# Two-wheeled outdoor security robot

**Who and why**
- Security firms patrol industrial yards at night on foot. They want a robot that drives the round and sends pictures.
- 50 robots a year.

**Cost**
- Works cost under 9,000 euros without sensors and computer.
- All tooling together under 2,000 euros.

**Size and mass**
- Passes an 800 mm doorway; at most 650 mm high.
- Turns round in a 1 m aisle.
- At least 90 mm of ground clearance when level.
- At most 50 kg, for a two-person lift.

**Driving**
- 1.5 m/s on level ground; climbs 4 degrees on paving.
- Six hours at 100 W average, from a 25.6 V supply that suits the customers' chargers.
- Battery exchanged on site with hand tools, without taking out any electronics.

**Safety**
- Stays upright when power fails, and holds on 4 degrees.
- Emergency stop within reach from above; standstill within 4 s.
- One person can wheel a dead robot away.

**Environment**
- IP54; -10 to 35 °C, in full sun.

**Rough use**
- 600 N upward at either wheel from a pothole or kerb strike, with 140 N sideways at the tyre.
- Hands: 200 N down on whatever carries the sensors, 150 N sideways at the lidar, 200 N up on the light.

**Must carry**
- Lidar, 65 x 65 x 60 mm, four M3 threads on 36 x 48 mm, with an all-round view.
- Depth camera, 124 x 29 x 26 mm, two M4 threads 95 mm apart, facing forward.
- Light bar, 486 mm long, one M6 thread in each end, facing forward.
- Mobile router, 110 x 84 x 54 mm.
- Colour camera, thermal camera core, satellite receiver and antenna.

Processes and suppliers are open.

## Design

**Standing up without power**

The hardest line in the brief is that the robot stays upright when power fails. With the mass above the axle, two wheels give good ground clearance and a strong answer to torque, but a flat battery drops the robot on its face. So I hang the body between the wheels with its mass centre under the axle. It stands by itself, and the motors drive by swinging it.

That makes the pendulum the limit on drive, so everything heavy goes low. A 400 mm wheel with 90 mm of clearance would leave only 110 mm of box under the axle. A 406 mm bicycle rim with a 534 mm tyre puts the axle at 267 mm and the floor 154 mm below it. Rims, spokes and tyres are also catalogue goods, which suits the tooling limit.

My load budget starts at 36 kg, but the pieces as drawn add up to about 41, with 6 in the wheels. I use the heavier figure. I estimate the mass centre at 60 mm under the axle, so at 30 degrees of pitch the body answers 35 x 9.81 x 0.060 x 0.5 = 10.3 N m. Climbing 4 degrees on paving, with 2% rolling resistance, takes 41 x 9.81 x 0.267 x (0.070 + 0.02) = 9.7 N m. On that slope the ground falls away under the low edge, so 30 degrees to the ground is 34 to plumb, and gives 11.5 N m. It climbs, with little to spare.

The battery sits at the rear, where it can be exchanged. A 12 mm steel plate of about 8 kg balances it and lowers the mass centre. Its slots let it slide 15 mm each way, which trims the body by about 3 degrees.

The box's lower corners reach outside the tyres' circle. Four acetal skids lie under them, two at the front and two at the rear; at 33 degrees of pitch one pair touches the ground, before the panel's fold does. The controller keeps the pitch within 30.

**Torque to a wheel that is held on one side**

Gearmotors in line with the axle would be simplest. But they would lie at axle height, and their 4.1 kg would add nothing to the pendulum. I therefore hang each motor 95 mm under the axle and drive the shaft by a toothed belt. That gives 4.1 x 95 / 35 = 11 of the mass centre's 60 mm. With gearhead, brake and encoder a motor is 185 mm long. Behind the drive plate it ends 261 mm in from its wall's outer face, past the box's middle at 260, so one lies ahead of the axle and the other behind. Both sides are the same module, turned half a turn.

The motor gives 150 W at 3,000 rpm, or 0.48 N m. An 8:1 gearhead and pulleys of 90 and 18 teeth make 40:1, which gives 75 rpm and 2.1 m/s. Steady torque at the wheel is about 0.48 x 40 x 0.9 = 17 N m. Driving needs under 6, and I rate the joint at 10, with 20 as a peak for turning on the spot. At that peak the belt pulls 20 / 0.0716 = 280 N over 25 mm of width.

Two 6204 bearings stand 80 mm apart with the pulley between them. The worst section of the shaft is the 19.4 mm undercut at the outer bearing. A kerb strike and a side slip together give 600 x 0.052 + 140 x 0.267 = 69 N m there, or 96 MPa. Tripled for the notch, that is still under half of the 750 at which quenched and tempered 42CrMo4 yields. The outer bearing locates the shaft and the inner one floats. Four spacers with pilots in reamed holes keep the two in line. The plate that carries the inner housing and the motor draws off for a new belt. Its slots let the motor slide 8 mm in to slacken the belt and 3 mm out to tighten it, pushed by a cam.

The hub is turned from 6061 bar, with 36 spoke holes and a keyway. The wheel is overhung, so a cap and an M8 screw in the shaft's end hold it. No cable runs to a wheel.

**A shell that is folded, not moulded**

A moulded shell would shed water well, but one mould of this size costs far more than the whole tooling limit. At 50 a year I laser-cut and fold 5052 sheet: 3 mm side walls, because they carry the bearings, 2 mm floor and lid, 1.5 mm panels. In each wall the seat of the bearing housing is bored and the spacers' holes are reamed in one set-up. Shafts, hubs and housings are turned, cross members and deck pillars are sawn from slot profile, and the sensor housing and camera holder are printed in PA12. None of these needs a mould.

Lid and hatch close on sponge squeezed from 3 to 2 mm. Screws through the shell have bonded seals, blind nuts or sealant. The motor drivers and converters are screwed to the side walls, and the computer lies on the floor in thermal paste, so the shell is the cooler.

The sensor deck stands 60 mm above the lid, over the 54 mm router. It is 3 mm 6061. A hand at its very end bends it at the pillar's face with 200 x 80 N mm over 100 mm of width, or 107 MPa, of the 240 that 6061-T6 bears. The lidar hangs from a plate on four aluminium posts 130 mm high, which shade only narrow sectors. The light bar's brackets are S355, because about 200 MPa at their screw holes is too much for 5052. But that is with the hand in the bar's middle. At one end nearly all 200 N fall on one bracket, which makes about 400, over the 355 of S355. The brackets must grow from 2 to 3 mm, for about 180.

**Stopping, cables and service**

The stop button on the lid trips a two-channel relay. The drives slow the robot, and after 3 s the relay drops the contactors. The motor brakes are weak on purpose: sliding, they give 0.1 x 40 x 2 = 8 N m, less than the pendulum answers. A pull on the rear panel lifts both through Bowden cables, and two bow handles steer the dead robot.

Fifteen clips in the cross members hold the leads away from shafts and belts, and the lid's leads have slack to raise it by 250 mm.

Assembly starts with weight, tray and electronics shelf on the floor. The finished drive sides follow, then cross members, panels, computer and lid, and last the light bar, battery and wheels. The battery lifts 22 mm and comes straight out through the rear hatch.

**Against the brief**

- Width: met, 698 mm over the hub caps. Height: met when level, about 645 mm over the screws of the lidar's plate. Driving on the level tips the nose up by 6 degrees, and lifts these screws to about 667. Whether the 650 covers that is to be asked of the buyer.
- Turning: met; the tyres sweep a circle of about 850 mm.
- Clearance: met, 106.5 mm under the skids.
- Mass: met on paper, about 41 of 50 kg by the sum of the pieces, to be weighed.
- Speed: met on the level, 2.1 m/s. Downhill the controller must go slower, to 1.1 m/s on 3 degrees.
- Slope: met on paper; to be tested, since it hangs on the mass centre.
- Running time: met in mild weather, 25.6 x 30 / 100 = 7.7 h. At -10 °C it is to be tested, since a cold pack gives less and its heater draws on it. The customers must still confirm that their chargers give the pack's 28.8 V.
- Battery exchange: met with hand tools, but the hatch has fourteen screws and the straps four nuts. The hatch also opens the one space that the electronics share, so it's a job for a dry place.
- Upright without power: met at rest with the battery in; a failure at speed is to be tested. With the battery out, the body tips onto its front skids, and with it in, it won't stay down. Two hardwood blocks, 100 mm high, must therefore come with each robot, and go under these skids first. They aren't in the model yet.
- Holding: met at rest; the brakes hold 0.12 x 40 x 2 = 9.6 N m, and 4 degrees asks 7.5, at which the body leans 21 degrees. Once they slip they give only 8, and the tyres' rolling adds 41 x 9.81 x 0.267 x 0.02 = 2.1. That should stop it again, but a shove on the slope is to be tested. Stronger brakes are no way out, since at speed they would come too near the 10.3 that the pendulum answers. Five degrees asks 9.4, so it mustn't park on more than 4.
- Emergency stop: the button on the lid is open from above. Stopping from 2.1 m/s in 3 s asks 41 x 0.7 x 0.267 = 7.7 N m, under the pendulum's 10.3. This and wheeling a dead robot are to be tested.
- IP54 and heat: to be tested. I expect a dark, closed box to run 25 to 30 K over the air in full sun, so up to 65 °C on a 35 °C day. Lithium iron phosphate packs commonly allow 60, so I doubt that the battery could work through such a day. The shell is therefore painted white. Its rise must still be measured in the sun: 60 - 35 leaves 25 K.
- Wheel loads: the shaft holds; spokes and side wall are to be worked out, then tested.
- Hand loads: the deck holds by the figures above, the brackets only once they are thicker. A push at the lidar bends the lid with 150 x 228 N mm. Whether its 2 mm sheet needs a doubler under the pillars must be calculated before it is tested. At the lidar, 150 N would bend the foot of even a 70 mm post with 37.5 x 35 N mm, and an M3 stud alone would yield. The posts are therefore held by M6 screws of class 8.8, from the deck up through the printed housing, and a tongue of the deck reaches under the front pair. With no help from the thin plate on top, each screw sees 37.5 x 130 N mm at the post's foot, or 460 of its 640 MPa. If the housing gives way, the lever grows to 165 mm at the deck, and the stress to 580. Neither figure counts the screws' preload. That, what the housing bears, and the deck round the screws, is still to be worked out.
- Sensors: all have their places, but they pitch with the body. The lidar's all-round view is missed in part. On 70 mm posts its dome's middle would be only 533 mm up, level with the camera, the antenna and the tyres, whose tops are at 534 mm. The 130 mm posts lift it to 593, at the price of about 1 mm of the mass centre's depth. Its cable runs down behind the left rear post, so that it crosses the horizon only in that post's shadow. The tyres, the camera and the antenna still hide the near ground. At 10 mm across flats, to take their M6 screws, and 55 mm from the lidar's middle, the posts hide about 12 degrees each. The buyer hasn't yet said whether these gaps will do; if not, the lidar must stand upright on top of 70 mm posts, which clears its view all round within the same height, but turns it away from the ground.
- Cost and tooling: not costed. Sheet, bar and catalogue wheels serve both, but quotes are needed before release.

The robot can't climb kerbs or cross deep snow. To open the lid, the light bar must come off first, since it covers the front screws. To open the sensor housing, the deck must come off, since the router lies under two of the posts' screws.

design.py (build123d, millimetres) builds the pieces and their assembly, and ends with product, the parts list, where each made piece names the folder of its shop programs. Its other words: bodies: what moves as one, the first standing still; joins: how the copies of a body hold; joints: a tree, each at 0 in the pose drawn; holds_by: the pair that keeps a setting, or hand, or load; couples: gears, screws, belts and cables; rolls: how it runs on the floor; cables: drawn only; order: each copy with the way it comes from, and how far; show: about six seconds of the product at work; along: threaded on before the wire is fixed; yearly: how many are made in a year; spec: the ratings, loads, sizes and flows of such a product; drives: what moves each axis; unit: two parts of one bought reducer or screw. Part 1 of 4:

FILE: design.py
"""Two-wheeled outdoor security robot. The body hangs as a pendulum between two spoked wheels; each wheel has a gearmotor and a toothed belt."""
import math

from build123d import *


# ---------------------------------------------------------------- main sizes
AXLE = 267  # height of the axle, and the tyre's radius
TRACK = 622
BODY_W, BODY_D = 520, 494
FLOOR_Z, LID_Z = 113, 412  # underside of the floor, top of the lid
WALL_T, PLATE_T, SKIN_T = 3, 2, 1.5  # side walls; floor and lid; panels and shelves
FLANGE, RELIEF = 22, 1  # width of a screwed flange, and how far a corner notch passes the bend
FLOOR_SIDE = 45  # height of the floor's side flanges
GASKET_T, GASKET_GAP, LID_SPACER_D = 3, 2, 8  # foam, free and squeezed; the rings that the lid is screwed down on
INNER_X = BODY_W / 2 - WALL_T
INNER_Y = BODY_D / 2 - SKIN_T
FLANGE_Z = LID_Z - PLATE_T - GASKET_GAP  # top of the flanges that carry the gasket
RAIL_Y = BODY_D / 2 - FLANGE - 3  # half the length of the lid rails and the floor's side flanges
SCREW_IN = 13  # from the outside of a bend to its screws
CLEAR = {3: 3.4, 4: 4.5, 5: 5.5, 6: 6.6, 8: 9}  # clearance holes
SEALED = {4: 4.3, 6: 6.4, 8: 8.4}  # close holes, which carry the lip of a bonded seal all round
BONDED, BONDED_T = {4: (4.5, 5.4, 7), 6: (6.7, 8.25, 11), 8: (8.7, 10.4, 14)}, 1  # bonded seals: inside of the lip, inside and outside of the ring
PITCH = {2: 0.4, 3: 0.5, 4: 0.7, 5: 0.8, 6: 1, 8: 1.25}
CLINCH_HOLE, STANDOFF_HOLE = 5.4, 4.2  # M4 blind clinch nut, M3 clinch standoff
CLINCH_DEPTH, CHAMFER = 7.1, 0.5
PANEL_SCREW_Z = (140, 262, 384)
FLOOR_SCREW_Y, FLOOR_SCREW_Z = (-145, 0, 145), 147
RAIL_SCREW_Y = (-160, 0, 160)
LID_SCREW_X, LID_SCREW_Y = (-190, -70, 70, 190), (-195, -65, 65, 195)
SEAM_SCREW_X = (-100, 0, 100)  # each panel is folded under the floor, and screwed to it here and through its skids
SKID, SKID_X, SKID_HOLE = (100, 18, 5), 195, 35
HATCH, HATCH_Z, HATCH_LAND, HATCH_SCREW_X = (440, 130), 201, 20, (-210, -126, -42, 42, 126, 210)  # the rear opening for the battery and its fuses
CROSS, CROSS_Y, CROSS_Z = 20, 100, 247  # cross members of 20 x 20 slot profile
PHASE_X, ENCODER_X, CLIP_DROP = -141, -121, 7  # where a motor's cables pass under them
COMPUTER_LEAD_X, SUPPLY_LEAD_X = {"control": -73, "hub": -84, "router": -95, "lidar": -106}, 106  # where they hold further leads, inboard of the shafts' ends
STOP_CLIP_AT = (170, -150)  # under the lid, ahead of the left drive

# ---------------------------------------------------------------- wheel
BEAD_R, RIM_R, RIM_SIDE_R, RIM_BED_R, RIM_WELL_R = 203, 210, 196, 186, 199.5  # bead seat ISO 5775, 406
RIM_W, RIM_FLANGE, RIM_BED_W, RIM_BED_T, RIM_WALL = 36, 2, 12, 3, 1.5
RIM_WELL = [(BEAD_R, 10), (RIM_WELL_R, 6)]  # radii and half widths
BEAD_IN = RIM_W / 2 - RIM_FLANGE - 3  # half the room between the beads
VALVE_D, VALVE_HOLE, VALVE_TIP_R, VALVE_CAP = 8, 8.5, 158, 11  # Schrader valve
TAPE_T, TUBE_T = 0.5, 1
CASING, CASING_T, KNOB_H, KNOB_ROWS = 30.5, 2.5, 3.5, 60
CASING_R = AXLE - KNOB_H - CASING
SPOKES, CROSSINGS = 36, 3
SPOKE_D, SPOKE_L, SPOKE_BEND, SPOKE_HEAD, SPOKE_LEAN_R = 2, 174, 2, 3.8, 10  # the last is the bend that an outer spoke takes over the flange's rim
SPOKE_THREAD_D, SPOKE_PITCH, SPOKE_THREAD = 2.3, 0.454, 10  # DIN 79012 FG 2.3, 56 turns an inch
NIPPLE_R, NIPPLE_D, NIPPLE_L, NIPPLE_HEAD = 187.7, 4, 12, 6  # the first is the radius of the nipple's seat
NIPPLE_HOLE, NIPPLE_ACCESS, DRILL_POINT = 4.4, 7, 118
HUB_L, HUB_BARREL, HUB_BOSS, HUB_FILLET = 64, 44, 52, 3
HUB_FLANGE_D, HUB_FLANGE_T, HUB_FLANGE_AT, HUB_CIRCLE = 90, 3, 28, 78
HUB_HOLE, HUB_SINK = 2.6, 4  # countersunk on both faces; a spoke's elbow needs 2.4 to pass
HUB_LEAN, HUB_LEAN_SINK, HUB_LEAN_IN = 15, 4.4, 0.2  # on the inner faces the countersink leans out past the other flange, and is set in to stay centred
ELBOW_Z = HUB_FLANGE_T + SPOKE_D / 2 - SPOKE_BEND  # the elbow begins inside the hole, so that the wire lies on the flange
CAP_D, CAP_T, CAP_RECESS, CAP_RECESS_T, CAP_PILOT = 64, 6, 26, 1, 2.5

# ---------------------------------------------------------------- wheel drive; u runs inward from the outside of the side wall
WHEEL_U = (BODY_W - TRACK) / 2
SHAFT_D, COLLAR_D, UNDERCUT_D, UNDERCUT_W = 20, 25, 19.4, 2
SHOULDER_D, SHOULDER_L, SHOULDER_EDGE, COLLAR_UNDERCUT_D = 26, 1.5, 0.2, 24.4  # the abutment of a 6204, DIN 5418
BEARING_SEAT, HUB_SEAT = SHAFT_D + 0.01, SHAFT_D - 0.02  # k6 in the bearings; g6 in the hub, and between the bearings
BEARING_OD, BEARING_W, BEARING_SPAN, BEARING_U = 47, 14, 80, -1  # 6204
INNER_BEARING_U = BEARING_U + BEARING_SPAN
COLLAR_U, SHOULDER_U = WHEEL_U + HUB_L / 2, BEARING_U - SHOULDER_L
RELIEF_U = (BEARING_U + BEARING_W + 1, INNER_BEARING_U - 1)  # the outer bearing slides freely along this length
SHAFT_FROM, SHAFT_TO = COLLAR_U - HUB_L + 4, INNER_BEARING_U + BEARING_W + 12
NUT_PITCH, NUT_H, NUT_RELIEF_D, NUT_THREAD_U = 1, 9.6, 18.4, INNER_BEARING_U + BEARING_W - 1  # M20 x 1 for a locknut with a nylon ring
END_THREAD, END_DRILL = 18, 24  # M8 in the shaft's end
KEY_W, KEY_L, KEY_SHAFT, KEY_HUB = 6, 32, 3.5, 2.8  # DIN 6885
SLEEVE_D, SLEEVE_L = 26, 14
PULLEY_U, PULLEY_HUB_L = BEARING_U + BEARING_W + SLEEVE_L, BEARING_SPAN - BEARING_W - 2 * SLEEVE_L
KEY_U = (WHEEL_U, PULLEY_U + PULLEY_HUB_L / 2)
HOUSING_D, HOUSING_T, HOUSING_CIRCLE, HOUSING_SCREWS = 100, 8, 80, 6
NOSE_D, NOSE_U, NOSE_BORE = 54, -12, 30
SPIGOT_D, SPIGOT_PLAY, HOUSING_BODY, HOUSING_END = 60, 0.05, 57, 19
SEAL_OD, SEAL_W, SEAL_LEAD = 40, 7, 1.5  # pressed in from outside, flush with the nose
CIRCLIP_GROOVE, CIRCLIP_SLOT = 49.5, 1.85  # DIN 472
ORING_D, ORING_CORD, ORING_SLOT, ORING_DEPTH = 92, 2, 2.5, 1.55  # it lies outside the flange's screws
DRIVE_PLATE_U, DRIVE_PLATE_T = 70, 6
INNER_SPIGOT, INNER_FLANGE, INNER_FLANGE_T, INNER_CIRCLE, INNER_L, INNER_LIP, INNER_LIP_D = 54, 76, 6, 65, 27, 24, 41
SPACER_D, SPACER_THREAD = 16, 17
PILOT_D, PILOT_L, PILOT_PLAY, PILOT_EDGE = 9, 2.5, 0.02, 0.3  # the spacers' ends stand in reamed holes, which keeps the two bearings in line
WIDE_WASHER = (6.4, 17, 3)  # DIN 7349; it and the spacers bear on lands that are masked from the paint
SPACER_L = DRIVE_PLATE_U - WALL_T
SPACERS = [(x, s * y) for x, y in ((-58, 59), (85, 48)) for s in (1, -1)]  # along and across the belt
DRIVE_PLATE_EDGE = [(-42, 20, 15), (-75, 60, 9), (-53, 72.5, 9), (-8, 42, 25), (58, 36, 15), (82, 66, 10), (114, 36, 15), (145, 34, 12)]
BELT_PITCH, BELT_W, BELT_TEETH, BELT_U = 5, 25, 104, 51  # HTD 5M
BELT_BACK, BELT_LAND, BELT_TOOTH = 1.17, 0.57, [(0.58, 1.94), (1.07, 1.61), (1.44, 0.97), (1.62, 0)]
WHEEL_TEETH, MOTOR_TEETH, GEARHEAD_RATIO = 90, 18, 8
WHEEL_PITCH_R, MOTOR_PITCH_R = (n * BELT_PITCH / (2 * math.pi) for n in (WHEEL_TEETH, MOTOR_TEETH))
BELT_LEAN = -60  # the motor lies 60 degrees under the level
BELT_SLACK, BELT_TRAVEL = 8, 3  # it slides in so far that the belt passes the pinion's flange, which takes 6.3, and out so far to tighten it
CENTRES = 110
for _ in range(4):  # the distance at which the belt is taut
    lean = math.asin((WHEEL_PITCH_R - MOTOR_PITCH_R) / CENTRES)
    CENTRES = (BELT_TEETH * BELT_PITCH - math.pi * (WHEEL_PITCH_R + MOTOR_PITCH_R) - 2 * lean * (WHEEL_PITCH_R - MOTOR_PITCH_R)) / (2 * math.cos(lean))
BELT_SPREAD = math.degrees(math.asin((WHEEL_PITCH_R - MOTOR_PITCH_R) / CENTRES))
BELT_RUN = CENTRES * math.cos(math.radians(BELT_SPREAD))
WHEEL_TURN = BELT_LEAN + 90 - BELT_SPREAD + 21.5 * 360 / WHEEL_TEETH  # the valve stands near the top, and the teeth mesh
PINION_TURN = 90 - BELT_SPREAD - math.degrees((BELT_PITCH / 2 - BELT_RUN % BELT_PITCH) / MOTOR_PITCH_R)
NEMA_HOLES, NEMA_PILOT = 47.14, 38.1  # NEMA 23
GEARHEAD_FLANGE, GEARHEAD_FLANGE_T = 62, 10
GEARHEAD_D, GEARHEAD_L, MOTOR_D, MOTOR_L, BRAKE_L, ENCODER_L = 56, 58, 57, 80, 29, 18
NUT_PLATE, NUT_PLATE_T, NUT_PLATE_GAP = 60, 4, 36
CAM_D, CAM_THROW, CAM_KEY, CAM_KEY_AT = 26, 4, 5, 6.5  # an eccentric disc, turned by a hexagon key, pushes the gearhead out
CAM_AT = (CENTRES - (GEARHEAD_FLANGE + CAM_D) / 2, CAM_THROW)
LEVER_R, LEVER_U, LEVER_ARM, LEVER_W, LEVER_LUG, RELEASE_TRAVEL = 32, 23, 15, 6, 6, 5  # the brake's hand release: its pivot, its arm, the lug that its cable bears on
PINION_L, PINION_BORE, PINION_KEY, PINION_KEY_L, END_WASHER_T = 30, 14, 5, 20, 4
MOTOR_U = DRIVE_PLATE_U + DRIVE_PLATE_T
PINION_SEAT = BELT_U + PINION_L / 2 - MOTOR_U  # the shoulder of the gearhead's shaft, from its flange
SOCKET_R, MOTOR_SOCKETS = 36, {"phases": 125, "brake": 152, "encoder": 176}

# ---------------------------------------------------------------- pendulum weight, battery and electrics
FLOOR_TOP = FLOOR_Z + PLATE_T
WEIGHT_T, WEIGHT_TRAVEL, HAND_HOLE, HAND_HOLES = 12, 15, (110, 35), [(-187, -25), (187, -25)]
WEIGHT_EDGE = [(-225, -102), (-62, -102), (-62, -182), (208, -182), (208, -102), (225, -102), (225, 60), (-225, 60)]
WEIGHT_BOLTS = [(-100, -65), (-100, 0), (100, 15), (150, 15)]  # none lies under a motor
GUARD_L, GUARD_LEG, GUARD_T, GUARD_X = 100, 12, 1.5, -20  # rubber on the weight's rear edge, where the power leads cross it
BATTERY, BATTERY_Y, BATTERY_LIFT = (370, 125, 80), 164, 22
BATTERY_KEY, BATTERY_HANDLE = (-180, 0), (120, 25, 20)  # a stud stands in a groove at one end of the pack, which therefore seats one way only
TRAY_T, TRAY_L, TRAY_H, TRAY_PLAY = 1, 430, 18, 0.5
STRAP_W, STRAP_SPAN, STUD_X = 25, 80, 203
BATTERY_Z = FLOOR_TOP + TRAY_T + GASKET_GAP
STRAP_H = BATTERY[2] + 2 * GASKET_GAP + SKIN_T
BATTERY_STUDS = [(x, BATTERY_Y + s * STRAP_SPAN / 2) for x in (-STUD_X, STUD_X) for s in (-1, 1)]
BATTERY_SOCKETS = {"load": (-150, (24, 14)), "charge": (-112, (16, 10)), "data": (-82, (10, 8))}
MOUNT_H = 15
SHELF_X, SHELF_W, SHELF_Y, SHELF_LIP = (-84, 230), 126, -175, 14
SHELF_Z = FLOOR_TOP + MOUNT_H
MOUNTS = [(x, y) for x in (SHELF_X[0] + 9, SHELF_X[1] - 9) for y in (-42, 42)]  # on the shelf
COMPUTER, COMPUTER_AT, COMPUTER_FOOT, COMPUTER_NOTCH = (130, 104, 52), (-155, -171), 3, 16  # its base lies in thermal paste on a bare land of the floor, which is in shade
COMPUTER_HOLES = [(x * (COMPUTER[0] - COMPUTER_NOTCH) / 2, y * (COMPUTER[1] - COMPUTER_NOTCH) / 2) for x in (-1, 1) for y in (-1, 1)]
COMPUTER_SOCKETS, COMPUTER_SIDE_SOCKETS, COMPUTER_SOCKET_Z = {"lidar": -13, "router": 2, "hub": 24, "control": 43}, {"depth": -18, "supply": 2}, 36
BOARD_T, STANDOFF_L, BOARD_HOLE, BOARD_EDGE = 1.6, 8, 3.2, 5
POWER_BOARD, POWER_X, DRIVE_FUSE_AT, FUSE_PEG = (140, 80), 6, (-35, -12), 2.4
POWER_PLUGS, POWER_PLUG_Y = {"battery": -52, "contactor": -29, "right driver": -8, "left driver": 6, "12 V": 21, "5 V": 36, "control": 51}, 24
PRECHARGE_PLUG = (8, -31)
CONTROL_BOARD, BRIDGE_W, BRIDGE_HOLE_X = (100, 80), 120, 45
BRIDGE_Z = CROSS_Z + CROSS / 2
CONTROL_PLUGS = {"right CAN": (-43, -12), "right brake": (-43, 18), "left CAN": (43, 12), "left brake": (43, -18),
                 "computer": (-24, -33), "supply": (0, -33), "stop": (24, -33), "light": (-20, 33), "battery": (20, 33)}
DIN_X, DIN_L, DIN_W, DIN_H, DIN_HOLE_X = 154, 144, 35, 7.5, 66  # EN 60715 top-hat rail
CONTACTOR, CONTACTOR_X, RELAY, RELAY_X, BUFFER_X = (36, 85, 62), (112.5, 149.5), (22.5, 96, 84), 179.5, 202.5  # the buffer has the relay's case
DRIVER, DRIVER_AT, DRIVER_HOLE = (100, 76, 26), (-172, -24), 42  # on the side wall, from the axle
DRIVER_SOCKETS = {"phases": (25, -13), "encoder": (0, -13), "CAN": (25, 13), "supply": (-25, 13)}
CONVERTER, CONVERTER_AT, CONVERTER_HOLE, CONVERTER_SOCKET = (74, 60, 26), (165, -24), 28, 16
SOCKET_H = 8
REAR_ROW = 100  # over the axle
SWITCH_AT, RELEASE_AT, CHARGE_AT, VENT_AT = (-130, REAR_ROW), (0, REAR_ROW), (110, REAR_ROW), (170, REAR_ROW)
HANDLE_X, HANDLE_Z, HANDLE_L, HANDLE_D, HANDLE_H = 228, 347, 100, 12, 45  # they stand out past all else at the rear
STOP_AT = (165, -5)  # on the lid, over the axle and inside the tyres' circle
RELEASE, RELEASE_ROD, RELEASE_COLLAR, RELEASE_WIRE_X = (22, 60), 8, (20, 26), 4
STOP_HOLE, M16_HOLE, M12_HOLE = 22.3, 16.2, 12.2
FUSE, FUSE_X, FUSE_HOLE, FUSE_EAR = (70, 30, 28), (-60, 60), 46, 3  # on the rear cross member, facing the hatch

# ---------------------------------------------------------------- front camera, light bar and sensor deck
SLOT, SLOT_Z = (125, 30), 216
DEPTH_CAMERA, DEPTH_SUNK, DEPTH_HOLES = (124, 29, 26), 6, 95
HOLDER_T, HOLDER_STUD, DEPTH_PLUG_X, SEAL_LAND = 3, 77, 25, 5  # the last is the width of the small gaskets
SEALANT_W, SEALANT_DEPTH, SEALANT_LAND = 3, 1, 1.5  # a groove in the holder's flange keeps its sealant thick enough to follow the nylon's growth in the sun
BAR_L, BAR_CAP, BAR_D, BAR_H, BAR_Y, BAR_Z = 486, 12, 46, 36, -235, 433
BAR_WINDOW, BAR_RECESS, BAR_THREAD, LEDS, LED_PITCH, LED_D, BAR_LEAD_X = 24, 10, 10, 20, 22.5, 10, -190
BRACKET_W, BRACKET_H, BRACKET_R = 23, 38, 11
BRACKET_FOOT, BRACKET_REAR, BRACKET_SCREWS = 32, -182, [(-21, -206), (-21, -191)]
PILLAR, PILLAR_H, PILLAR_X, PILLAR_Y = 40, 60, 78, -191
DECK_EDGE = [(-178, -226, 4), (-52, -226, 4), (-52, -238, 4), (52, -238, 4), (52, -226, 4), (178, -226, 4),  # a tongue carries the lidar's front posts, and leaves the lid's screws free
             (178, -172, 8), (110, -126, 8), (-110, -126, 8), (-178, -198, 8)]
DECK_T = 3
DECK_Z = LID_Z + PILLAR_H + DECK_T
ROUTER, ROUTER_Y, ROUTER_HOLE = (110, 84, 54), -169, 35
ROUTER_SOCKET_Z, ROUTER_AERIAL_X = 30, -30
STACK_Y, POST_SQUARE, POST_L, POST_AF, POST_THREAD = -189, 78, 130, 10, 16
CASE, CASE_R, CASE_WALL = (96, 92, 33), 8, 2.5
CASE_TOP, CASE_LIP, CASE_CUT = 5, 1.5, 22  # the ledge for its gasket, the lip round it, and the corners that the gasket cuts
WINDOW, WINDOW_X, WINDOW_Z, WINDOW_T = (30, 19), 18, 15, 1.5
THERMAL, HUB_BOX, HUB_BOX_AT, HUB_HOLE_Y = (26, 34, 24), (20, 60, 20), (-13, -3), 20
HUB_SOCKET, THERMAL_LEAD_Y = (7, 4.4, 4), 10  # JST GH: the plug passes a gland's hole, and stands 3 out of its socket
CASE_SCREWS = [(WINDOW_X, -28), (WINDOW_X, -14), *[(HUB_BOX_AT[0], HUB_BOX_AT[1] + s * HUB_HOLE_Y) for s in (-1, 1)]]
GLAND_Z, GLAND_FRONT, GLAND_REAR, GLAND_L = 13, -23, 22, 22
LIDAR_PLATE, LIDAR, LIDAR_BASE, LIDAR_NECK, LIDAR_H, LIDAR_HOLES = 90, 65, 25, 9, 60, (36, 48)
LIDAR_Z = DECK_Z + CASE[2] + PLATE_T + POST_L
LIDAR_PLUG_Z, LIDAR_PLUG_L = 10, 48
CAMERA, CAMERA_AT, CAMERA_HOLE, TIE_Y, TIE = (62, 56, 56), (139, -205), 16, -192, (4.8, 1.2)
CAMERA_SEAM = (-4, 0.8)  # where the halves of its case meet, and the width and depth of the groove
ANTENNA, ANTENNA_AT = (28, 58), (-160, -210)
ANTENNA_STUD, ANTENNA_STUD_L, ANTENNA_NUT = 12, 9, (17, 4)  # M12 x 1: both leads run through it, and its nut passes their SMA plugs
RECEIVER, RECEIVER_AT, RECEIVER_HOLE = (26, 42, 30), (-112, -172), 13
PLUG, PLUG_AT, PLUG_HOLES = (38, 14, 14), (-107, STACK_Y + GLAND_FRONT), (-13, 3)
ENTRY_AT, ENTRY_THREAD, ENTRY_WAYS = (8, 68), 32, {"lidar": (-4, 6, 7), "router": (8, 4, 4), "hub": (6, -6, 4), "supply": (-5, -7, 4)}
LEAD_AT = (-130, -150)  # the gland for the light bar's lead

UP, DOWN = (Align.CENTER, Align.CENTER, Align.MIN), (Align.CENTER, Align.CENTER, Align.MAX)
CONE = 1 / math.tan(math.radians(DRILL_POINT / 2))  # length of a drill's point, a mm of radius


# ================================================================ sketch helpers
def polar(r, degrees):
    return r * math.cos(math.radians(degrees)), r * math.sin(math.radians(degrees))


def corners(w, h):
    return [(x * w / 2, y * h / 2) for x in (-1, 1) for y in (-1, 1)]


def board_holes(size):
    return corners(size[0] - 2 * BOARD_EDGE, size[1] - 2 * BOARD_EDGE)


def outline(points, plane=Plane.XY):
    """A closed outline; a third number rounds that corner."""
    with BuildSketch(plane) as sketch:
        Polygon(*[p[:2] for p in points], align=None)
        for p in points:
            if len(p) > 2:
                fillet(sketch.vertices().sort_by_distance((p[0], p[1], 0))[0], p[2])
    return sketch.sketch


def half_section(points):
    """Radii and heights, to be revolved about z."""
    return outline(points, Plane.XZ)


def folded(path, t, plane):
    """The section of a sheet that lies to the left of a square-cornered path, bent at an inner radius of one thickness."""
    ways = [(Vector(b) - Vector(a)).normalized() for a, b in zip(path, path[1:])]
    lefts = [Vector(-w.Y, w.X) * t for w in ways]
    near, far = [path[0]], [tuple(Vector(path[0]) + lefts[0])[:2]]
    for k, p in enumerate(path[1:-1]):
        to_left = ways[k].cross(ways[k + 1]).Z > 0
        near.append((*p, 2 * t if to_left else t))
        far.append((*tuple(Vector(p) + lefts[k] + lefts[k + 1])[:2], t if to_left else 2 * t))
    return outline([*near, path[-1], tuple(Vector(path[-1]) + lefts[-1])[:2], *far[::-1]], plane)


def channel(width, height, t, plane):
    return folded([(-width / 2, height), (-width / 2, 0), (width / 2, 0), (width / 2, height)], t, plane)


def holes(points, d):
    """Through holes along z, in the part that is being built."""
    with Locations(*points):
        Cylinder(d / 2, 400, mode=Mode.SUBTRACT)


def blind(points, d, depth):
    """Holes up from z = 0, in the part that is being built."""
    with Locations(*points):
        Cylinder(d / 2, depth, align=UP, mode=Mode.SUBTRACT)


def tapped(d, thread, drill):
    """A tapped blind hole from z = 0 along +z."""
    core = round(d - PITCH[d], 1) / 2
    with BuildPart() as hole:
        revolve(half_section([(0, 0), (d / 2, 0), (d / 2, thread), (core, thread), (core, drill), (0, drill + core * CONE)]), Axis.Z)
    return hole.part


def case(size, r):
    """The case of a bought unit, standing on z = 0."""
    with BuildPart() as box:
        Box(*size, align=UP)
        fillet(box.edges().filter_by(Axis.Z), r)
    return box.part


def sockets(places, size=(12, 8)):
    """Keyed sockets that stand on the part that is being built."""
    for place in places:
        with Locations(place):
            Box(*size, SOCKET_H, align=UP)
            with Locations((size[0] / 2 - 1.5, size[1] / 2, 0)):
                Box(3, 2, SOCKET_H, align=UP)


# ================================================================ body
WALL_SCREWS = ([(s * (BODY_D / 2 - SCREW_IN), z - AXLE) for s in (-1, 1) for z in PANEL_SCREW_Z] + [(y, FLOOR_SCREW_Z - AXLE) for y in FLOOR_SCREW_Y]
               + [(y, FLANGE_Z - SCREW_IN - AXLE) for y in RAIL_SCREW_Y])
WALL_SPACERS = [tuple(Vector(p).rotate(Axis.Z, BELT_LEAN))[:2] for p in SPACERS]
WALL_CROSS = [(s * CROSS_Y, CROSS_Z - AXLE) for s in (-1, 1)]
WALL_UNITS = [(at[0] + s * hole, at[1]) for at, hole in ((DRIVER_AT, DRIVER_HOLE), (CONVERTER_AT, CONVERTER_HOLE)) for s in (-1, 1)]
HOUSING_HOLES = [polar(HOUSING_CIRCLE / 2, (k + 0.5) * 360 / HOUSING_SCREWS) for k in range(HOUSING_SCREWS)]
LID_SCREWS = [(x, s * (BODY_D / 2 - SCREW_IN)) for s in (-1, 1) for x in LID_SCREW_X] + [(s * (INNER_X - SCREW_IN), y) for s in (-1, 1) for y in LID_SCREW_Y]
SKID_SCREW_X = [side * SKID_X + s * SKID_HOLE for side in (-1, 1) for s in (-1, 1)]
SEAM_SCREWS, SKID_SCREWS, SKIDS = ([(x, s * (BODY_D / 2 - SCREW_IN)) for s in (-1, 1) for x in xs] for xs in (SEAM_SCREW_X, SKID_SCREW_X, (-SKID_X, SKID_X)))
HATCH_SCREWS = [(x, s * (HATCH[1] + HATCH_LAND) / 2) for s in (-1, 1) for x in HATCH_SCREW_X] + [(s * (HATCH[0] + HATCH_LAND) / 2, 0) for s in (-1, 1)]
HANDLE_SCREWS = [(x * HANDLE_X, HANDLE_Z + s * HANDLE_L / 2 - AXLE) for x in (-1, 1) for s in (-1, 1)]
LID_BRACKETS = [(s * (BAR_L / 2 + x), y) for s in (-1, 1) for x, y in BRACKET_SCREWS]
PILLARS = [(s * PILLAR_X, PILLAR_Y) for s in (-1, 1)]
ROUTER_SCREWS = [(s * ROUTER_HOLE, ROUTER_Y) for s in (-1, 1)]
COMPUTER_STUDS = [(COMPUTER_AT[0] + x, COMPUTER_AT[1] + y) for x, y in COMPUTER_HOLES]
KEY_STUD = (BATTERY_KEY[0], BATTERY_Y + BATTERY_KEY[1])
FLOOR_MOUNTS = [(x, SHELF_Y + y) for x, y in MOUNTS]


def make_side_wall():
    """Origin on the axle, outer face on z = 0."""
    with BuildPart() as wall:
        with BuildSketch():
            with Locations((0, FLOOR_Z - AXLE)):
                RectangleRounded(BODY_D, FLANGE_Z - FLOOR_Z, 2, align=(Align.CENTER, Align.MIN))
            Circle(SPIGOT_D / 2, mode=Mode.SUBTRACT)
        extrude(amount=WALL_T)
        holes(HOUSING_HOLES, CLEAR[6])
        holes(WALL_SPACERS, PILOT_D)
        holes(WALL_CROSS, SEALED[6])
        holes(WALL_UNITS, SEALED[4])
        holes(WALL_SCREWS, CLEAR[4])
    return wall.part


def end_panel():
    """A panel with a flange on each edge; the lowest passes under the floor. Outer face on z = 0, y from the axle's height."""
    top, bottom, notch = FLANGE_Z - AXLE, FLOOR_Z - SKIN_T - AXLE, 2 * SKIN_T + RELIEF
    with BuildPart() as panel:
        extrude(channel(2 * INNER_X, FLANGE, SKIN_T, Plane.XZ.offset(notch - top)), amount=top - bottom - 2 * notch)
        extrude(folded([(bottom, FLANGE), (bottom, 0), (top, 0), (top, FLANGE)], SKIN_T, Plane.YZ), amount=INNER_X - notch, both=True)
        with Locations(*[Location((0, z - AXLE, SCREW_IN), (0, 90, 0)) for z in PANEL_SCREW_Z]):
            Cylinder(CLINCH_HOLE / 2, BODY_W, mode=Mode.SUBTRACT)
        with Locations(*[Location((x, bottom, SCREW_IN), (90, 0, 0)) for x in (*SEAM_SCREW_X, *SKID_SCREW_X)]):
            Cylinder(CLEAR[4] / 2, 4 * SKIN_T, mode=Mode.SUBTRACT)
        with Locations(*[Location((x, top, SCREW_IN), (90, 0, 0)) for x in LID_SCREW_X]):
            Cylinder(CLINCH_HOLE / 2, 4 * SKIN_T, mode=Mode.SUBTRACT)
    return panel.part


def make_front_panel():
    with BuildPart() as panel:
        add(end_panel())
        with BuildSketch():
            with Locations((0, SLOT_Z - AXLE)):
                SlotOverall(*SLOT)
        extrude(amount=SKIN_T, mode=Mode.SUBTRACT)
        holes([(s * HOLDER_STUD, SLOT_Z - AXLE) for s in (-1, 1)], 4)  # flush studs under the paint
    return panel.part


def make_rear_panel():
    with BuildPart() as panel:
        add(end_panel())
        with BuildSketch():
            with Locations((0, HATCH_Z - AXLE)):
                RectangleRounded(*HATCH, 4)
        extrude(amount=SKIN_T, mode=Mode.SUBTRACT)
        holes([(x, y + HATCH_Z - AXLE) for x, y in HATCH_SCREWS], CLINCH_HOLE)
        holes([SWITCH_AT], STOP_HOLE)
        holes([CHARGE_AT, RELEASE_AT], M16_HOLE)
        holes([VENT_AT], M12_HOLE)
        holes(HANDLE_SCREWS, SEALED[6])
    return panel.part


def hatch_outline():
    with BuildSketch() as sketch:
        RectangleRounded(*[size + 2 * HATCH_LAND for size in HATCH], 10)
    return sketch.sketch


def make_hatch():
    with BuildPart() as hatch:
        extrude(hatch_outline(), amount=SKIN_T)
        holes(HATCH_SCREWS, SEALED[4])
    return hatch.part


def make_hatch_gasket():  # it sticks to the hatch and holds its spacers
    with BuildPart() as gasket:
        with BuildSketch():
            add(hatch_outline())
            RectangleRounded(*HATCH, 4, mode=Mode.SUBTRACT)
        extrude(amount=GASKET_T)
        holes(HATCH_SCREWS, LID_SPACER_D)
    return gasket.part


SKID_SINK = 2.24 * 4  # ISO 10642 M4


def make_skid():  # at 33 degrees of pitch it meets the ground, 3 before the panel's fold would; it slides where bare metal digs in
    with BuildPart() as skid:
        with BuildSketch():
            RectangleRounded(*SKID[:2], 5)
        extrude(amount=SKID[2])
        with Locations(*[(s * SKID_HOLE, 0, SKID[2]) for s in (-1, 1)]):
            CounterSinkHole(CLEAR[4] / 2, SKID_SINK / 2, counter_sink_angle=90)
    return skid.part


def make_floor():
    with BuildPart() as floor:
        extrude(channel(2 * INNER_X, FLOOR_SIDE, PLATE_T, Plane.XZ), amount=RAIL_Y, both=True)
        Box(2 * (INNER_X - 2 * PLATE_T - RELIEF), 2 * (INNER_Y - PLATE_T), PLATE_T, align=UP)
        with Locations(*[Location((0, y, FLOOR_SCREW_Z - FLOOR_Z), (0, 90, 0)) for y in FLOOR_SCREW_Y]):
            Cylinder(CLINCH_HOLE / 2, BODY_W, mode=Mode.SUBTRACT)
        holes(SEAM_SCREWS + SKID_SCREWS, CLINCH_HOLE)
        holes(WEIGHT_BOLTS, SEALED[8])
        holes([*BATTERY_STUDS, KEY_STUD], 5)
        holes(COMPUTER_STUDS, 4)
        holes(FLOOR_MOUNTS, SEALED[4])
    return floor.part


def make_lid_rail():
    with BuildPart() as rail:
        extrude(folded([(0, FLANGE), (0, 0), (FLANGE, 0)], SKIN_T, Plane.YZ), amount=RAIL_Y, both=True)
        holes([(x, SCREW_IN) for x in RAIL_SCREW_Y], CLINCH_HOLE)
        with Locations(*[Location((x, 0, SCREW_IN), (90, 0, 0)) for x in LID_SCREW_Y]):
            Cylinder(CLINCH_HOLE / 2, 4 * SKIN_T, mode=Mode.SUBTRACT)
    return rail.part


def make_lid_gasket():  # soft EPDM sponge with adhesive on its underside; it holds the lid's spacers
    with BuildPart() as gasket:
        with BuildSketch():
            RectangleRounded(BODY_W - 1, BODY_D - 1, 2)
            RectangleRounded(2 * (INNER_X - FLANGE), BODY_D - 2 * FLANGE, 3, mode=Mode.SUBTRACT)
        extrude(amount=GASKET_T)
        holes(LID_SCREWS, LID_SPACER_D)
    return gasket.part


def make_lid():
    with BuildPart() as lid:
        with BuildSketch():
            RectangleRounded(BODY_W, BODY_D, 2)
        extrude(amount=PLATE_T)
        holes(LID_SCREWS, SEALED[4])
        holes([STOP_AT], STOP_HOLE)  # IEC 60947-5-1
        holes(ROUTER_SCREWS, SEALED[4])
        holes(LID_BRACKETS, CLINCH_HOLE)
        holes(PILLARS, SEALED[8])
        holes([ENTRY_AT], ENTRY_THREAD + 0.3)
        holes([LEAD_AT], M12_HOLE)
    return lid.part


def slot_profile(size):
    """The corners of a square profile with a T-slot in each face (slot 6 in the 20 series)."""
    k = size / 20
    quarter = [(10, -9.5), (10, -3.1), (8.2, -3.1), (8.2, -5.5), (6.6, -5.5), (4.2, -3.1), (4.2, 3.1), (6.6, 5.5), (8.2, 5.5), (8.2, 3.1), (10, 3.1), (10, 9.5)]
    return [(k * (x * c - y * s), k * (x * s + y * c)) for c, s in ((1, 0), (0, 1), (-1, 0), (0, -1)) for x, y in quarter]


def tapped_profile(size, length, d, thread):
    with BuildPart() as bar:
        extrude(outline(slot_profile(size)), amount=length / 2, both=True)
        Cylinder(round(d - PITCH[d], 1) / 2, length, mode=Mode.SUBTRACT)
        blind([(0, 0, -length / 2), (0, 0, length / 2 - thread)], d, thread)
    return bar.part


PROFILE_THREAD = 18


def make_cross_member():
    return tapped_profile(CROSS, 2 * INNER_X, 6, PROFILE_THREAD)


def make_deck_pillar():
    return tapped_profile(PILLAR, PILLAR_H, 8, PROFILE_THREAD)


# ================================================================ wheel; z runs inward along the axle, the valve points along x
def lacing():
    """For each spoke: the side of the hub, the way that it leans, and its holes in hub and rim."""
    out = []
    for k in range(SPOKES):
        angle, side, lean = (k + 0.5) * 360 / SPOKES, -1 if k % 2 else 1, 1 if k % 4 < 2 else -1
        out.append((side, lean, Vector(polar(HUB_CIRCLE / 2, angle + lean * CROSSINGS * 720 / SPOKES)), Vector(polar(NIPPLE_R, angle))))
    return out


def last_bend(lean):
    """Centre and radius of the bend that aims a spoke at its nipple. Outer spokes (lean 1) have their heads inside the flange, and lie on it as far as its rim."""
    if lean < 0:
        return SPOKE_BEND, ELBOW_Z, SPOKE_BEND
    hub, rim = lacing()[0][2:]
    outward = hub.dot((rim - hub).normalized())
    return math.sqrt((HUB_FLANGE_D / 2) ** 2 - hub.length ** 2 + outward ** 2) - outward, ELBOW_Z + SPOKE_BEND - SPOKE_LEAN_R, SPOKE_LEAN_R


def spoke_run(lean):
    """The angle of a spoke's straight, its length up to the nipple's seat, and its length up to the tip."""
    (hub, rim), (x, z, r) = lacing()[0][2:], last_bend(lean)
    across, along = (rim - hub).length - x, HUB_FLANGE_T / 2 - lean * HUB_FLANGE_AT - z
    reach = math.hypot(across, along)
    angle = math.atan2(across, along) + math.asin(r / reach)
    return math.degrees(angle), math.sqrt(reach ** 2 - r ** 2), SPOKE_L + SPOKE_D / 2 - x - r * (angle - math.pi / 2)


def spoke_line(lean, length):
    """The place at that length along a spoke's straight, z pointing to the rim."""
    angle, (x, z, r) = spoke_run(lean)[0], last_bend(lean)
    c, s = polar(r, angle)
    return Location((x - c, 0, z + s), (0, angle, 0)) * Pos(0, 0, length)


def spoke_place(side, lean, hub, rim):
    head = hub + Vector(0, 0, side * (HUB_FLANGE_AT - lean * HUB_FLANGE_T / 2))
    return Plane(head, x_dir=rim - hub, z_dir=(0, 0, side * lean)).location


NIPPLES = [spoke_place(*s) * spoke_line(s[1], spoke_run(s[1])[1]) for s in lacing()]


def spoke(lean):
    """One catalogue spoke, in the shape that it takes when laced; its head lies in the countersink at z = 0."""
    (angle, _, length), (x, z, r), wire_r, head = spoke_run(lean), last_bend(lean), SPOKE_D / 2, SPOKE_HEAD / 2
    with BuildPart() as wire:
        revolve(half_section([(0, -0.8), (wire_r, -0.8), (head, -0.3), (head, HUB_SINK / 2 - head), (wire_r, HUB_SINK / 2 - wire_r), (wire_r, ELBOW_Z), (0, ELBOW_Z)]), Axis.Z)
        with BuildSketch(Plane.XY.offset(ELBOW_Z)):
            Circle(wire_r)
        revolve(axis=Axis((SPOKE_BEND, 0, ELBOW_Z), (0, 1, 0)), revolution_arc=min(angle, 90))
        if lean > 0:
            with Locations(Location((SPOKE_BEND, 0, z + r), (0, 90, 0))):
                Cylinder(wire_r, x - SPOKE_BEND, align=UP)
            with BuildSketch(Plane((x, 0, z + r), x_dir=(0, 0, -1), z_dir=(1, 0, 0))):
                Circle(wire_r)
            revolve(axis=Axis((x, 0, z), (0, 1, 0)), revolution_arc=angle - 90)
        with Locations(spoke_line(lean, 0)):
            Cylinder(wire_r, length, align=UP)
        with Locations(spoke_line(lean, length)):
            Cylinder(SPOKE_THREAD_D / 2, SPOKE_THREAD, align=DOWN)
    return wire.part


def make_outer_spoke():
    return spoke(1)


def make_inner_spoke():
    return spoke(-1)


def make_nipple():
    r, head, bore = NIPPLE_D / 2, NIPPLE_HEAD / 2, SPOKE_THREAD_D / 2
    with BuildPart() as nipple:
        revolve(half_section([(bore + 0.1, -NIPPLE_L), (r, -NIPPLE_L), (r, 0), (head, (head - r) * CONE), (head, 1.8), (r, 2.8), (bore, 2.8), (bore, -6), (bore + 0.1, -6)]), Axis.Z)
        with Locations(*[(s * 2.6, 0, -NIPPLE_L) for s in (-1, 1)]):
            Box(2, 4, 9, mode=Mode.SUBTRACT)  # flats for the spoke key
    return nipple.part


def rim_section():
    """The outside and the hollow of the rim, as radii and widths."""
    w, seat = RIM_W / 2, RIM_W / 2 - RIM_FLANGE
    outside = [(RIM_BED_R, RIM_BED_W / 2), (RIM_SIDE_R, w), (RIM_R, w), (RIM_R, seat), (BEAD_R, seat), *RIM_WELL]
    hollow = [(RIM_BED_R + RIM_BED_T, 7.3), (RIM_SIDE_R + 0.7, w - RIM_WALL), (BEAD_R - RIM_WALL, w - RIM_WALL), (BEAD_R - RIM_WALL, 10.5), (RIM_WELL_R - RIM_WALL, 6.5)]
    return [half + [(r, -z) for r, z in half[::-1]] for half in (outside, hollow)]


def make_rim():  # it comes joined and drilled; its joint isn't drawn
    outside, hollow = rim_section()
    r, access = NIPPLE_HOLE / 2, NIPPLE_ACCESS / 2
    seat = lambda radius: (radius - NIPPLE_D / 2) * CONE
    with BuildPart() as drill:
        revolve(half_section([(0, -6), (r, -6), (r, seat(r)), (access, seat(access)), (access, 18), (0, 18)]), Axis.Z)
    with BuildPart() as rim:
        revolve(half_section(outside), Axis.Z)
        revolve(half_section(hollow), Axis.Z, mode=Mode.SUBTRACT)
        with Locations(*NIPPLES):
            add(drill.part, mode=Mode.SUBTRACT)
        with Locations(Location((RIM_SIDE_R, 0, 0), (0, 90, 0))):
            Cylinder(VALVE_HOLE / 2, 30, mode=Mode.SUBTRACT)
    return rim.part


def rim_bed(lift):
    """Half of the rim's bed from the bead to the well, raised by that much."""
    return [(BEAD_R + lift, BEAD_IN), *[(r + lift, z - lift / 2) for r, z in RIM_WELL]]


def make_rim_tape():  # it lines the bed from bead to bead, 7 past the nipples' holes
    under, over = [half + [(r, -z) for r, z in half[::-1]] for half in (rim_bed(0), rim_bed(TAPE_T))]
    with BuildPart() as tape:
        revolve(half_section(under + over[::-1]), Axis.Z)
        with Locations(Location((RIM_WELL_R, 0, 0), (0, 90, 0))):
            Cylinder(VALVE_HOLE / 2, 10, mode=Mode.SUBTRACT)
    return tape.part


def carcass(radius, foot):
    """A round section about the tyre's middle that ends in the given corners, mirrored about the wheel's plane."""
    meet = (CASING_R - math.sqrt(radius ** 2 - foot[0][1] ** 2), foot[0][1])
    side = [meet, *[p for p in foot if abs(p[0] - meet[0]) > 0.01 or p[1] != meet[1]]]
    with BuildSketch(Plane.XZ) as section:
        with BuildLine():
            Polyline(*side, *[(r, -z) for r, z in side[::-1]])
            ThreePointArc(meet, (CASING_R + radius, 0), (meet[0], -meet[1]))
        make_face()
    return section.sketch


KNOBS = [(0, 0, 13, 9), (0, 42, 12, 9), (0, -42, 12, 9), (0.5, 21, 12, 8), (0.5, -21, 12, 8), (0.5, 65, 12, 8), (0.5, -65, 12, 8)]  # row, angle from the crown, length, width
TREAD_EDGE = 54  # a small rib on each side, at this angle from the crown


def make_tyre():
    seat = RIM_W / 2 - RIM_FLANGE
    rib_r, rib_z = polar(CASING, TREAD_EDGE)
    with BuildPart() as tyre:
        revolve(carcass(CASING, [(RIM_R, math.sqrt(CASING ** 2 - (CASING_R - RIM_R) ** 2)), (RIM_R, seat), (BEAD_R, seat)]), Axis.Z)
        revolve(carcass(CASING - CASING_T, [(BEAD_R - 1, BEAD_IN)]), Axis.Z, mode=Mode.SUBTRACT)
        for s in (-1, 1):
            revolve(half_section([(CASING_R + rib_r + r, s * rib_z + z) for r, z in ((0.7, 0), (0, 0.7), (-0.7, 0), (0, -0.7))]), Axis.Z)
        add([Rot(0, 0, (k + row + 0.25) * 360 / KNOB_ROWS) * Pos(CASING_R, 0, 0) * Rot(0, 90 - tilt, 0) * Pos(-width / 2, -length / 2, CASING - 1.5) * Solid.make_box(width, length, KNOB_H + 1.5)
             for k in range(KNOB_ROWS) for row, tilt, length, width in KNOBS])
    return tyre.part


def make_inner_tube():
    with BuildPart() as tube:
        for t, mode in ((0, Mode.ADD), (TUBE_T, Mode.SUBTRACT)):
            revolve(carcass(CASING - CASING_T - t, [(BEAD_R + TAPE_T + t, BEAD_IN - t), *rim_bed(TAPE_T + t)[1:]]), Axis.Z, mode=mode)
        with Locations(Location((VALVE_TIP_R + 2, 0, 0), (0, 90, 0))):
            Cylinder(VALVE_D / 2, RIM_WELL_R + TAPE_T + TUBE_T / 2 - VALVE_TIP_R - 2, align=UP)
    return tube.part


def make_valve_cap():
    with BuildPart() as cap:
        revolve(half_section([(0, 0), (4, 0), (5, 1), (5, VALVE_CAP), (VALVE_D / 2, VALVE_CAP), (VALVE_D / 2, 2), (0, 2)]), Axis.Z)
    return cap.part


def hub_outline():
    """One half of the hub, from the middle of the barrel to the bore's mouth."""
    inside, outside, r, end = HUB_FLANGE_AT - HUB_FLANGE_T / 2, HUB_FLANGE_AT + HUB_FLANGE_T / 2, HUB_FLANGE_D / 2, HUB_L / 2
    return [(HUB_BARREL / 2, inside, HUB_FILLET), (r, inside), (r, outside), (HUB_BOSS / 2, outside), (HUB_BOSS / 2 - (end - outside), end), (SHAFT_D / 2 + CHAMFER, end), (SHAFT_D / 2, end - CHAMFER)]


def inner_countersinks():
    """Each on its flange's inner face; z points along the tool, into the flange."""
    lean, inside = math.radians(HUB_LEAN), HUB_FLANGE_AT - HUB_FLANGE_T / 2
    return [Plane(hole - hole.normalized() * HUB_LEAN_IN + Vector(0, 0, side * inside), z_dir=Vector(0, 0, side * math.cos(lean)) - hole.normalized() * math.sin(lean)) for side, _, hole, _ in lacing()]


def make_hub():
    half, face, sink = hub_outline(), HUB_FLANGE_T / 2, HUB_LEAN_SINK / 2
    with BuildPart() as spoke_hole:
        revolve(half_section([(0, -face), (HUB_HOLE / 2, -face), (HUB_HOLE / 2, face - (HUB_SINK - HUB_HOLE) / 2), (HUB_SINK / 2, face), (0, face)]), Axis.Z)
    with BuildPart() as countersink:
        revolve(half_section([(0, -1), (sink + 1, -1), (0, sink)]), Axis.Z)
    with BuildPart() as hub:
        revolve(half_section(half + [(p[0], -p[1], *p[2:]) for p in half[::-1]]), Axis.Z)
        with Locations(*[Plane(hole + Vector(0, 0, side * HUB_FLANGE_AT), z_dir=(0, 0, side)) for side, _, hole, _ in lacing()]):
            add(spoke_hole.part, mode=Mode.SUBTRACT)
        with Locations(*inner_countersinks()):
            add(countersink.part, mode=Mode.SUBTRACT)
        Box(SHAFT_D / 2 + KEY_HUB, KEY_W, HUB_L, align=(Align.MIN, Align.CENTER, Align.CENTER), mode=Mode.SUBTRACT)
    return hub.part


CAP_SINK = 2.24 * 8  # ISO 10642 M8


CAP_FLOOR = CAP_T - CAP_RECESS_T
CAP_BACK = [(SHAFT_D / 2 - 0.05 - CHAMFER, -CAP_PILOT), (SHAFT_D / 2 - 0.05, CHAMFER - CAP_PILOT), (SHAFT_D / 2 - 0.05, 0), (CAP_D / 2, 0)]
CAP_RIM = [(CAP_D / 2 - 1, CAP_T), (CAP_D / 2, CAP_T - 1)]
CAP_DISH = [(CAP_RECESS / 2 + CAP_RECESS_T, CAP_T), (CAP_RECESS / 2, CAP_FLOOR), (CAP_SINK / 2, CAP_FLOOR), (CLEAR[8] / 2, CAP_FLOOR - (CAP_SINK - CLEAR[8]) / 2)]


def make_hub_cap():
    """Bears on the hub at z = 0; z points away from the robot."""
    with BuildPart() as cap:
        revolve(half_section([(CLEAR[8] / 2, -CAP_PILOT), *CAP_BACK, *CAP_RIM[::-1], *CAP_DISH]), Axis.Z)
    return cap.part


# ================================================================ wheel drive; z is u
def shaft_ends(stock=0):
    """The shaft's outline from each end to the bearing's shoulder, with stock on the seats that are ground."""
    hub, seat, collar = HUB_SEAT / 2 + stock, BEARING_SEAT / 2 + stock, COLLAR_D / 2 + stock
    return ([(hub - 1 - stock, SHAFT_FROM), (hub, SHAFT_FROM + 1 + stock), (hub, COLLAR_U), (collar - CHAMFER - stock, COLLAR_U), (collar, COLLAR_U + SEAL_LEAD * (1 + stock / CHAMFER)), (collar, SHOULDER_U)],
            [(SHAFT_D / 2 - 1, SHAFT_TO), (SHAFT_D / 2, SHAFT_TO - 1), (SHAFT_D / 2, NUT_THREAD_U), (seat, NUT_THREAD_U - UNDERCUT_W), (seat, BEARING_U),
             (SHOULDER_D / 2 - SHOULDER_EDGE, BEARING_U), (SHOULDER_D / 2, BEARING_U - SHOULDER_EDGE), (SHOULDER_D / 2, SHOULDER_U)])


UNDERCUTS = [(UNDERCUT_D, COLLAR_U - UNDERCUT_W), (COLLAR_UNDERCUT_D, SHOULDER_U - UNDERCUT_W), (UNDERCUT_D, BEARING_U), (NUT_RELIEF_D, NUT_THREAD_U - UNDERCUT_W)]  # diameter, and where each begins


def make_wheel_shaft():
    hub_end, drive_end = shaft_ends()
    with BuildPart() as shaft:
        revolve(half_section([(0, SHAFT_FROM), *hub_end, *drive_end[::-1], (0, SHAFT_TO)]), Axis.Z)
        for d, start, end in [(HUB_SEAT, *RELIEF_U), *[(d, u, u + UNDERCUT_W) for d, u in UNDERCUTS]]:
            revolve(half_section([(d / 2, start), (COLLAR_D, start), (COLLAR_D, end), (d / 2, end)]), Axis.Z, mode=Mode.SUBTRACT)
        with Locations((0, 0, SHAFT_FROM)):
            add(tapped(8, END_THREAD, END_DRILL), mode=Mode.SUBTRACT)
        with BuildSketch(Plane.YZ.offset(SHAFT_D / 2 - KEY_SHAFT)):
            with Locations(*[(0, u) for u in KEY_U]):
                SlotOverall(KEY_L, KEY_W, rotation=90)
        extrude(amount=KEY_W, mode=Mode.SUBTRACT)
    return shaft.part


CIRCLIP_U = BEARING_U + BEARING_W
HOUSING_NOSE = [(NOSE_D / 2 - 1, NOSE_U), (NOSE_D / 2, NOSE_U + 1), (NOSE_D / 2, -HOUSING_T), (HOUSING_D / 2 - 1, -HOUSING_T), (HOUSING_D / 2, 1 - HOUSING_T)]

HOUSING_SPIGOT = [(HOUSING_BODY / 2 - CHAMFER, HOUSING_END), (HOUSING_BODY / 2, HOUSING_END - CHAMFER), (HOUSING_BODY / 2, WALL_T + 4), ((SPIGOT_D - SPIGOT_PLAY) / 2, WALL_T + 1),
                  ((SPIGOT_D - SPIGOT_PLAY) / 2, 0), (HOUSING_D / 2 - CHAMFER, 0), (HOUSING_D / 2, -CHAMFER)]
HOUSING_BORE = [(BEARING_OD / 2 + CHAMFER, HOUSING_END), (BEARING_OD / 2, HOUSING_END - CHAMFER), (BEARING_OD / 2, BEARING_U), (SEAL_OD / 2, BEARING_U), (SEAL_OD / 2, BEARING_U - 1),
                (NOSE_BORE / 2, BEARING_U - 1)]
SEAL_BORE = [(SEAL_OD / 2 + CHAMFER, NOSE_U), (SEAL_OD / 2, NOSE_U + SEAL_LEAD), (SEAL_OD / 2, NOSE_U + SEAL_W), (NOSE_BORE / 2, NOSE_U + SEAL_W)]


def make_outer_housing():
    """Carries the seal and the locating bearing; its flange bears on the side wall at z = 0."""
    with BuildPart() as housing:
        revolve(half_section([*HOUSING_NOSE, *HOUSING_SPIGOT[::-1], *HOUSING_BORE, *SEAL_BORE[::-1]]), Axis.Z)
        blind([(0, 0, CIRCLIP_U)], CIRCLIP_GROOVE, CIRCLIP_SLOT)
        with BuildSketch():
            Circle((ORING_D + ORING_SLOT) / 2)
            Circle((ORING_D - ORING_SLOT) / 2, mode=Mode.SUBTRACT)
        extrude(amount=-ORING_DEPTH, mode=Mode.SUBTRACT)
        holes(HOUSING_HOLES, SEALED[6])
    return housing.part


INNER_HOLES = [polar(INNER_CIRCLE / 2, 45 + 90 * k) for k in range(4)]


INNER_TOP, INNER_FIT = DRIVE_PLATE_T + INNER_FLANGE_T, (INNER_SPIGOT - SPIGOT_PLAY) / 2
INNER_FOOT = [(INNER_FIT - CHAMFER, 0), (INNER_FIT, CHAMFER), (INNER_FIT, DRIVE_PLATE_T), (INNER_FLANGE / 2, DRIVE_PLATE_T)]
INNER_BOSS = [(INNER_SPIGOT / 2 - CHAMFER, INNER_L), (INNER_SPIGOT / 2, INNER_L - CHAMFER), (INNER_SPIGOT / 2, INNER_TOP), (INNER_FLANGE / 2 - CHAMFER, INNER_TOP), (INNER_FLANGE / 2, INNER_TOP - CHAMFER)]
INNER_BORE = [(BEARING_OD / 2 + CHAMFER, 0), (BEARING_OD / 2, CHAMFER), (BEARING_OD / 2, INNER_LIP), (INNER_LIP_D / 2, INNER_LIP), (INNER_LIP_D / 2, INNER_L)]


def make_inner_housing():  # the bearing floats in it, and stays on the shaft when the plate is drawn off for a new belt
    with BuildPart() as housing:
        revolve(half_section([*INNER_FOOT, *INNER_BOSS[::-1], *INNER_BORE[::-1]]), Axis.Z)
        holes(INNER_HOLES, CLEAR[5])
    return housing.part


SLEEVE_BORE, SLEEVE_EDGE = SHAFT_D + 0.1, 0.3


def make_shaft_sleeve():
    with BuildPart() as sleeve:
        Cylinder(SLEEVE_D / 2, SLEEVE_L, align=UP)
        Cylinder(SLEEVE_BORE / 2, SLEEVE_L, align=UP, mode=Mode.SUBTRACT)
        chamfer(sleeve.edges().filter_by(GeomType.CIRCLE), SLEEVE_EDGE)
    return sleeve.part


PILOT_R = (PILOT_D - PILOT_PLAY) / 2
SPACER_END = [(PILOT_R - PILOT_EDGE, -PILOT_L), (PILOT_R, PILOT_EDGE - PILOT_L), (PILOT_R, 0), (SPACER_D / 2 - CHAMFER, 0), (SPACER_D / 2, CHAMFER)]


def make_plate_spacer():
    with BuildPart() as spacer:
        revolve(half_section([(0, -PILOT_L), *SPACER_END, *[(r, SPACER_L - z) for r, z in SPACER_END[::-1]], (0, SPACER_L + PILOT_L)]), Axis.Z)
        holes([(0, 0)], 6 - PITCH[6])
        blind([(0, 0, -PILOT_L), (0, 0, SPACER_L + PILOT_L - SPACER_THREAD)], 6, SPACER_THREAD)
    return spacer.part


def make_drive_plate():  # x runs from the axle to the motor
    with BuildPart() as plate:
        extrude(outline(DRIVE_PLATE_EDGE + [(x, -y, r) for x, y, r in DRIVE_PLATE_EDGE[::-1]]), amount=DRIVE_PLATE_T)
        with BuildSketch():
            Circle(INNER_SPIGOT / 2)
            with Locations((CENTRES + (BELT_TRAVEL - BELT_SLACK) / 2, 0)):
                SlotCenterToCenter(BELT_SLACK + BELT_TRAVEL, NEMA_PILOT + 0.4)
                with GridLocations(NEMA_HOLES, NEMA_HOLES, 2, 2):
                    SlotCenterToCenter(BELT_SLACK + BELT_TRAVEL, 6)
        extrude(amount=DRIVE_PLATE_T, mode=Mode.SUBTRACT)
        holes(SPACERS, PILOT_D)
        holes([*INNER_HOLES, CAM_AT], 5)
    return plate.part


def make_nut_plate():  # it slides in behind the drive plate, so that the motor's screws are turned from the open side
    with BuildPart() as plate:
        with BuildSketch():
            RectangleRounded(NUT_PLATE, NUT_PLATE, 5)
            with Locations((-NUT_PLATE / 2, 0)):
                SlotCenterToCenter(NUT_PLATE, NUT_PLATE_GAP, mode=Mode.SUBTRACT)
        extrude(amount=NUT_PLATE_T)
        holes(corners(NEMA_HOLES, NEMA_HOLES), 5)
    return plate.part


def make_belt_cam():  # origin on its screw
    with BuildPart() as cam:
        with BuildSketch():
            with Locations((0, -CAM_THROW)):
                Circle(CAM_D / 2)
                with Locations((0, -CAM_KEY_AT)):
                    RegularPolygon(CAM_KEY / 2 + 0.1, 6, major_radius=False, mode=Mode.SUBTRACT)
        extrude(amount=NUT_PLATE_T)
        holes([(0, 0)], CLEAR[5])
    return cam.part


def make_bearing_inner_ring():
    with BuildPart() as ring:
        Cylinder(14.3, BEARING_W, align=UP)
        holes([(0, 0)], SHAFT_D)
    return ring.part


def make_bearing_outer_ring():
    with BuildPart() as ring:
        Cylinder(BEARING_OD / 2, BEARING_W, align=UP)
        chamfer(ring.edges().filter_by(GeomType.CIRCLE), 0.5)
        holes([(0, 0)], 29.2)
    return ring.part


def make_shaft_seal():
    r, out = COLLAR_D / 2, SEAL_OD / 2
    with BuildPart() as seal:
        revolve(half_section([(out - 0.5, 0), (out, 0.7), (out, 6.3), (out - 0.5, SEAL_W), (out - 2, SEAL_W), (out - 2, 2), (r + 2.1, 2), (r + 2.5, 6), (r + 1.6, 6.6), (r, 5), (r + 1.4, 2), (r, 0.7), (r, 0.3), (r + 1.5, 0)]), Axis.Z)
    return seal.part


def make_v_ring():
    """As it is free: it stretches onto the collar, and its lip presses on the shaft seal's steel back at z = 0."""
    r = 0.97 * COLLAR_D / 2
    with BuildPart() as ring:
        revolve(half_section([(r, -6), (r + 2.4, -6), (r + 4.4, -3), (r + 1.6, -2.6), (r + 4.8, -0.6), (r + 4.8, 0.6), (r + 3.6, 0.6), (r, -1.8)]), Axis.Z)
    return ring.part


def make_o_ring():
    with BuildPart() as ring:
        Torus(ORING_D / 2, ORING_CORD / 2)
    return ring.part


def make_locknut():
    with BuildPart() as nut:
        revolve(half_section([(SHAFT_D / 2, 0), (13, 0), (16, 1.5), (16, 6.6), (13.5, 6.6), (13.5, NUT_H, 1), (SHAFT_D / 2, NUT_H)]), Axis.Z)
        with PolarLocations(16, 4):
            Box(4, 4, 20, mode=Mode.SUBTRACT)
    return nut.part


def make_key(width=KEY_W, length=KEY_L):
    with BuildPart() as key:
        with BuildSketch():
            SlotOverall(length, width)
        extrude(amount=width)
        chamfer(key.edges().group_by(Axis.Z)[0] + key.edges().group_by(Axis.Z)[-1], 0.3)
    return key.part
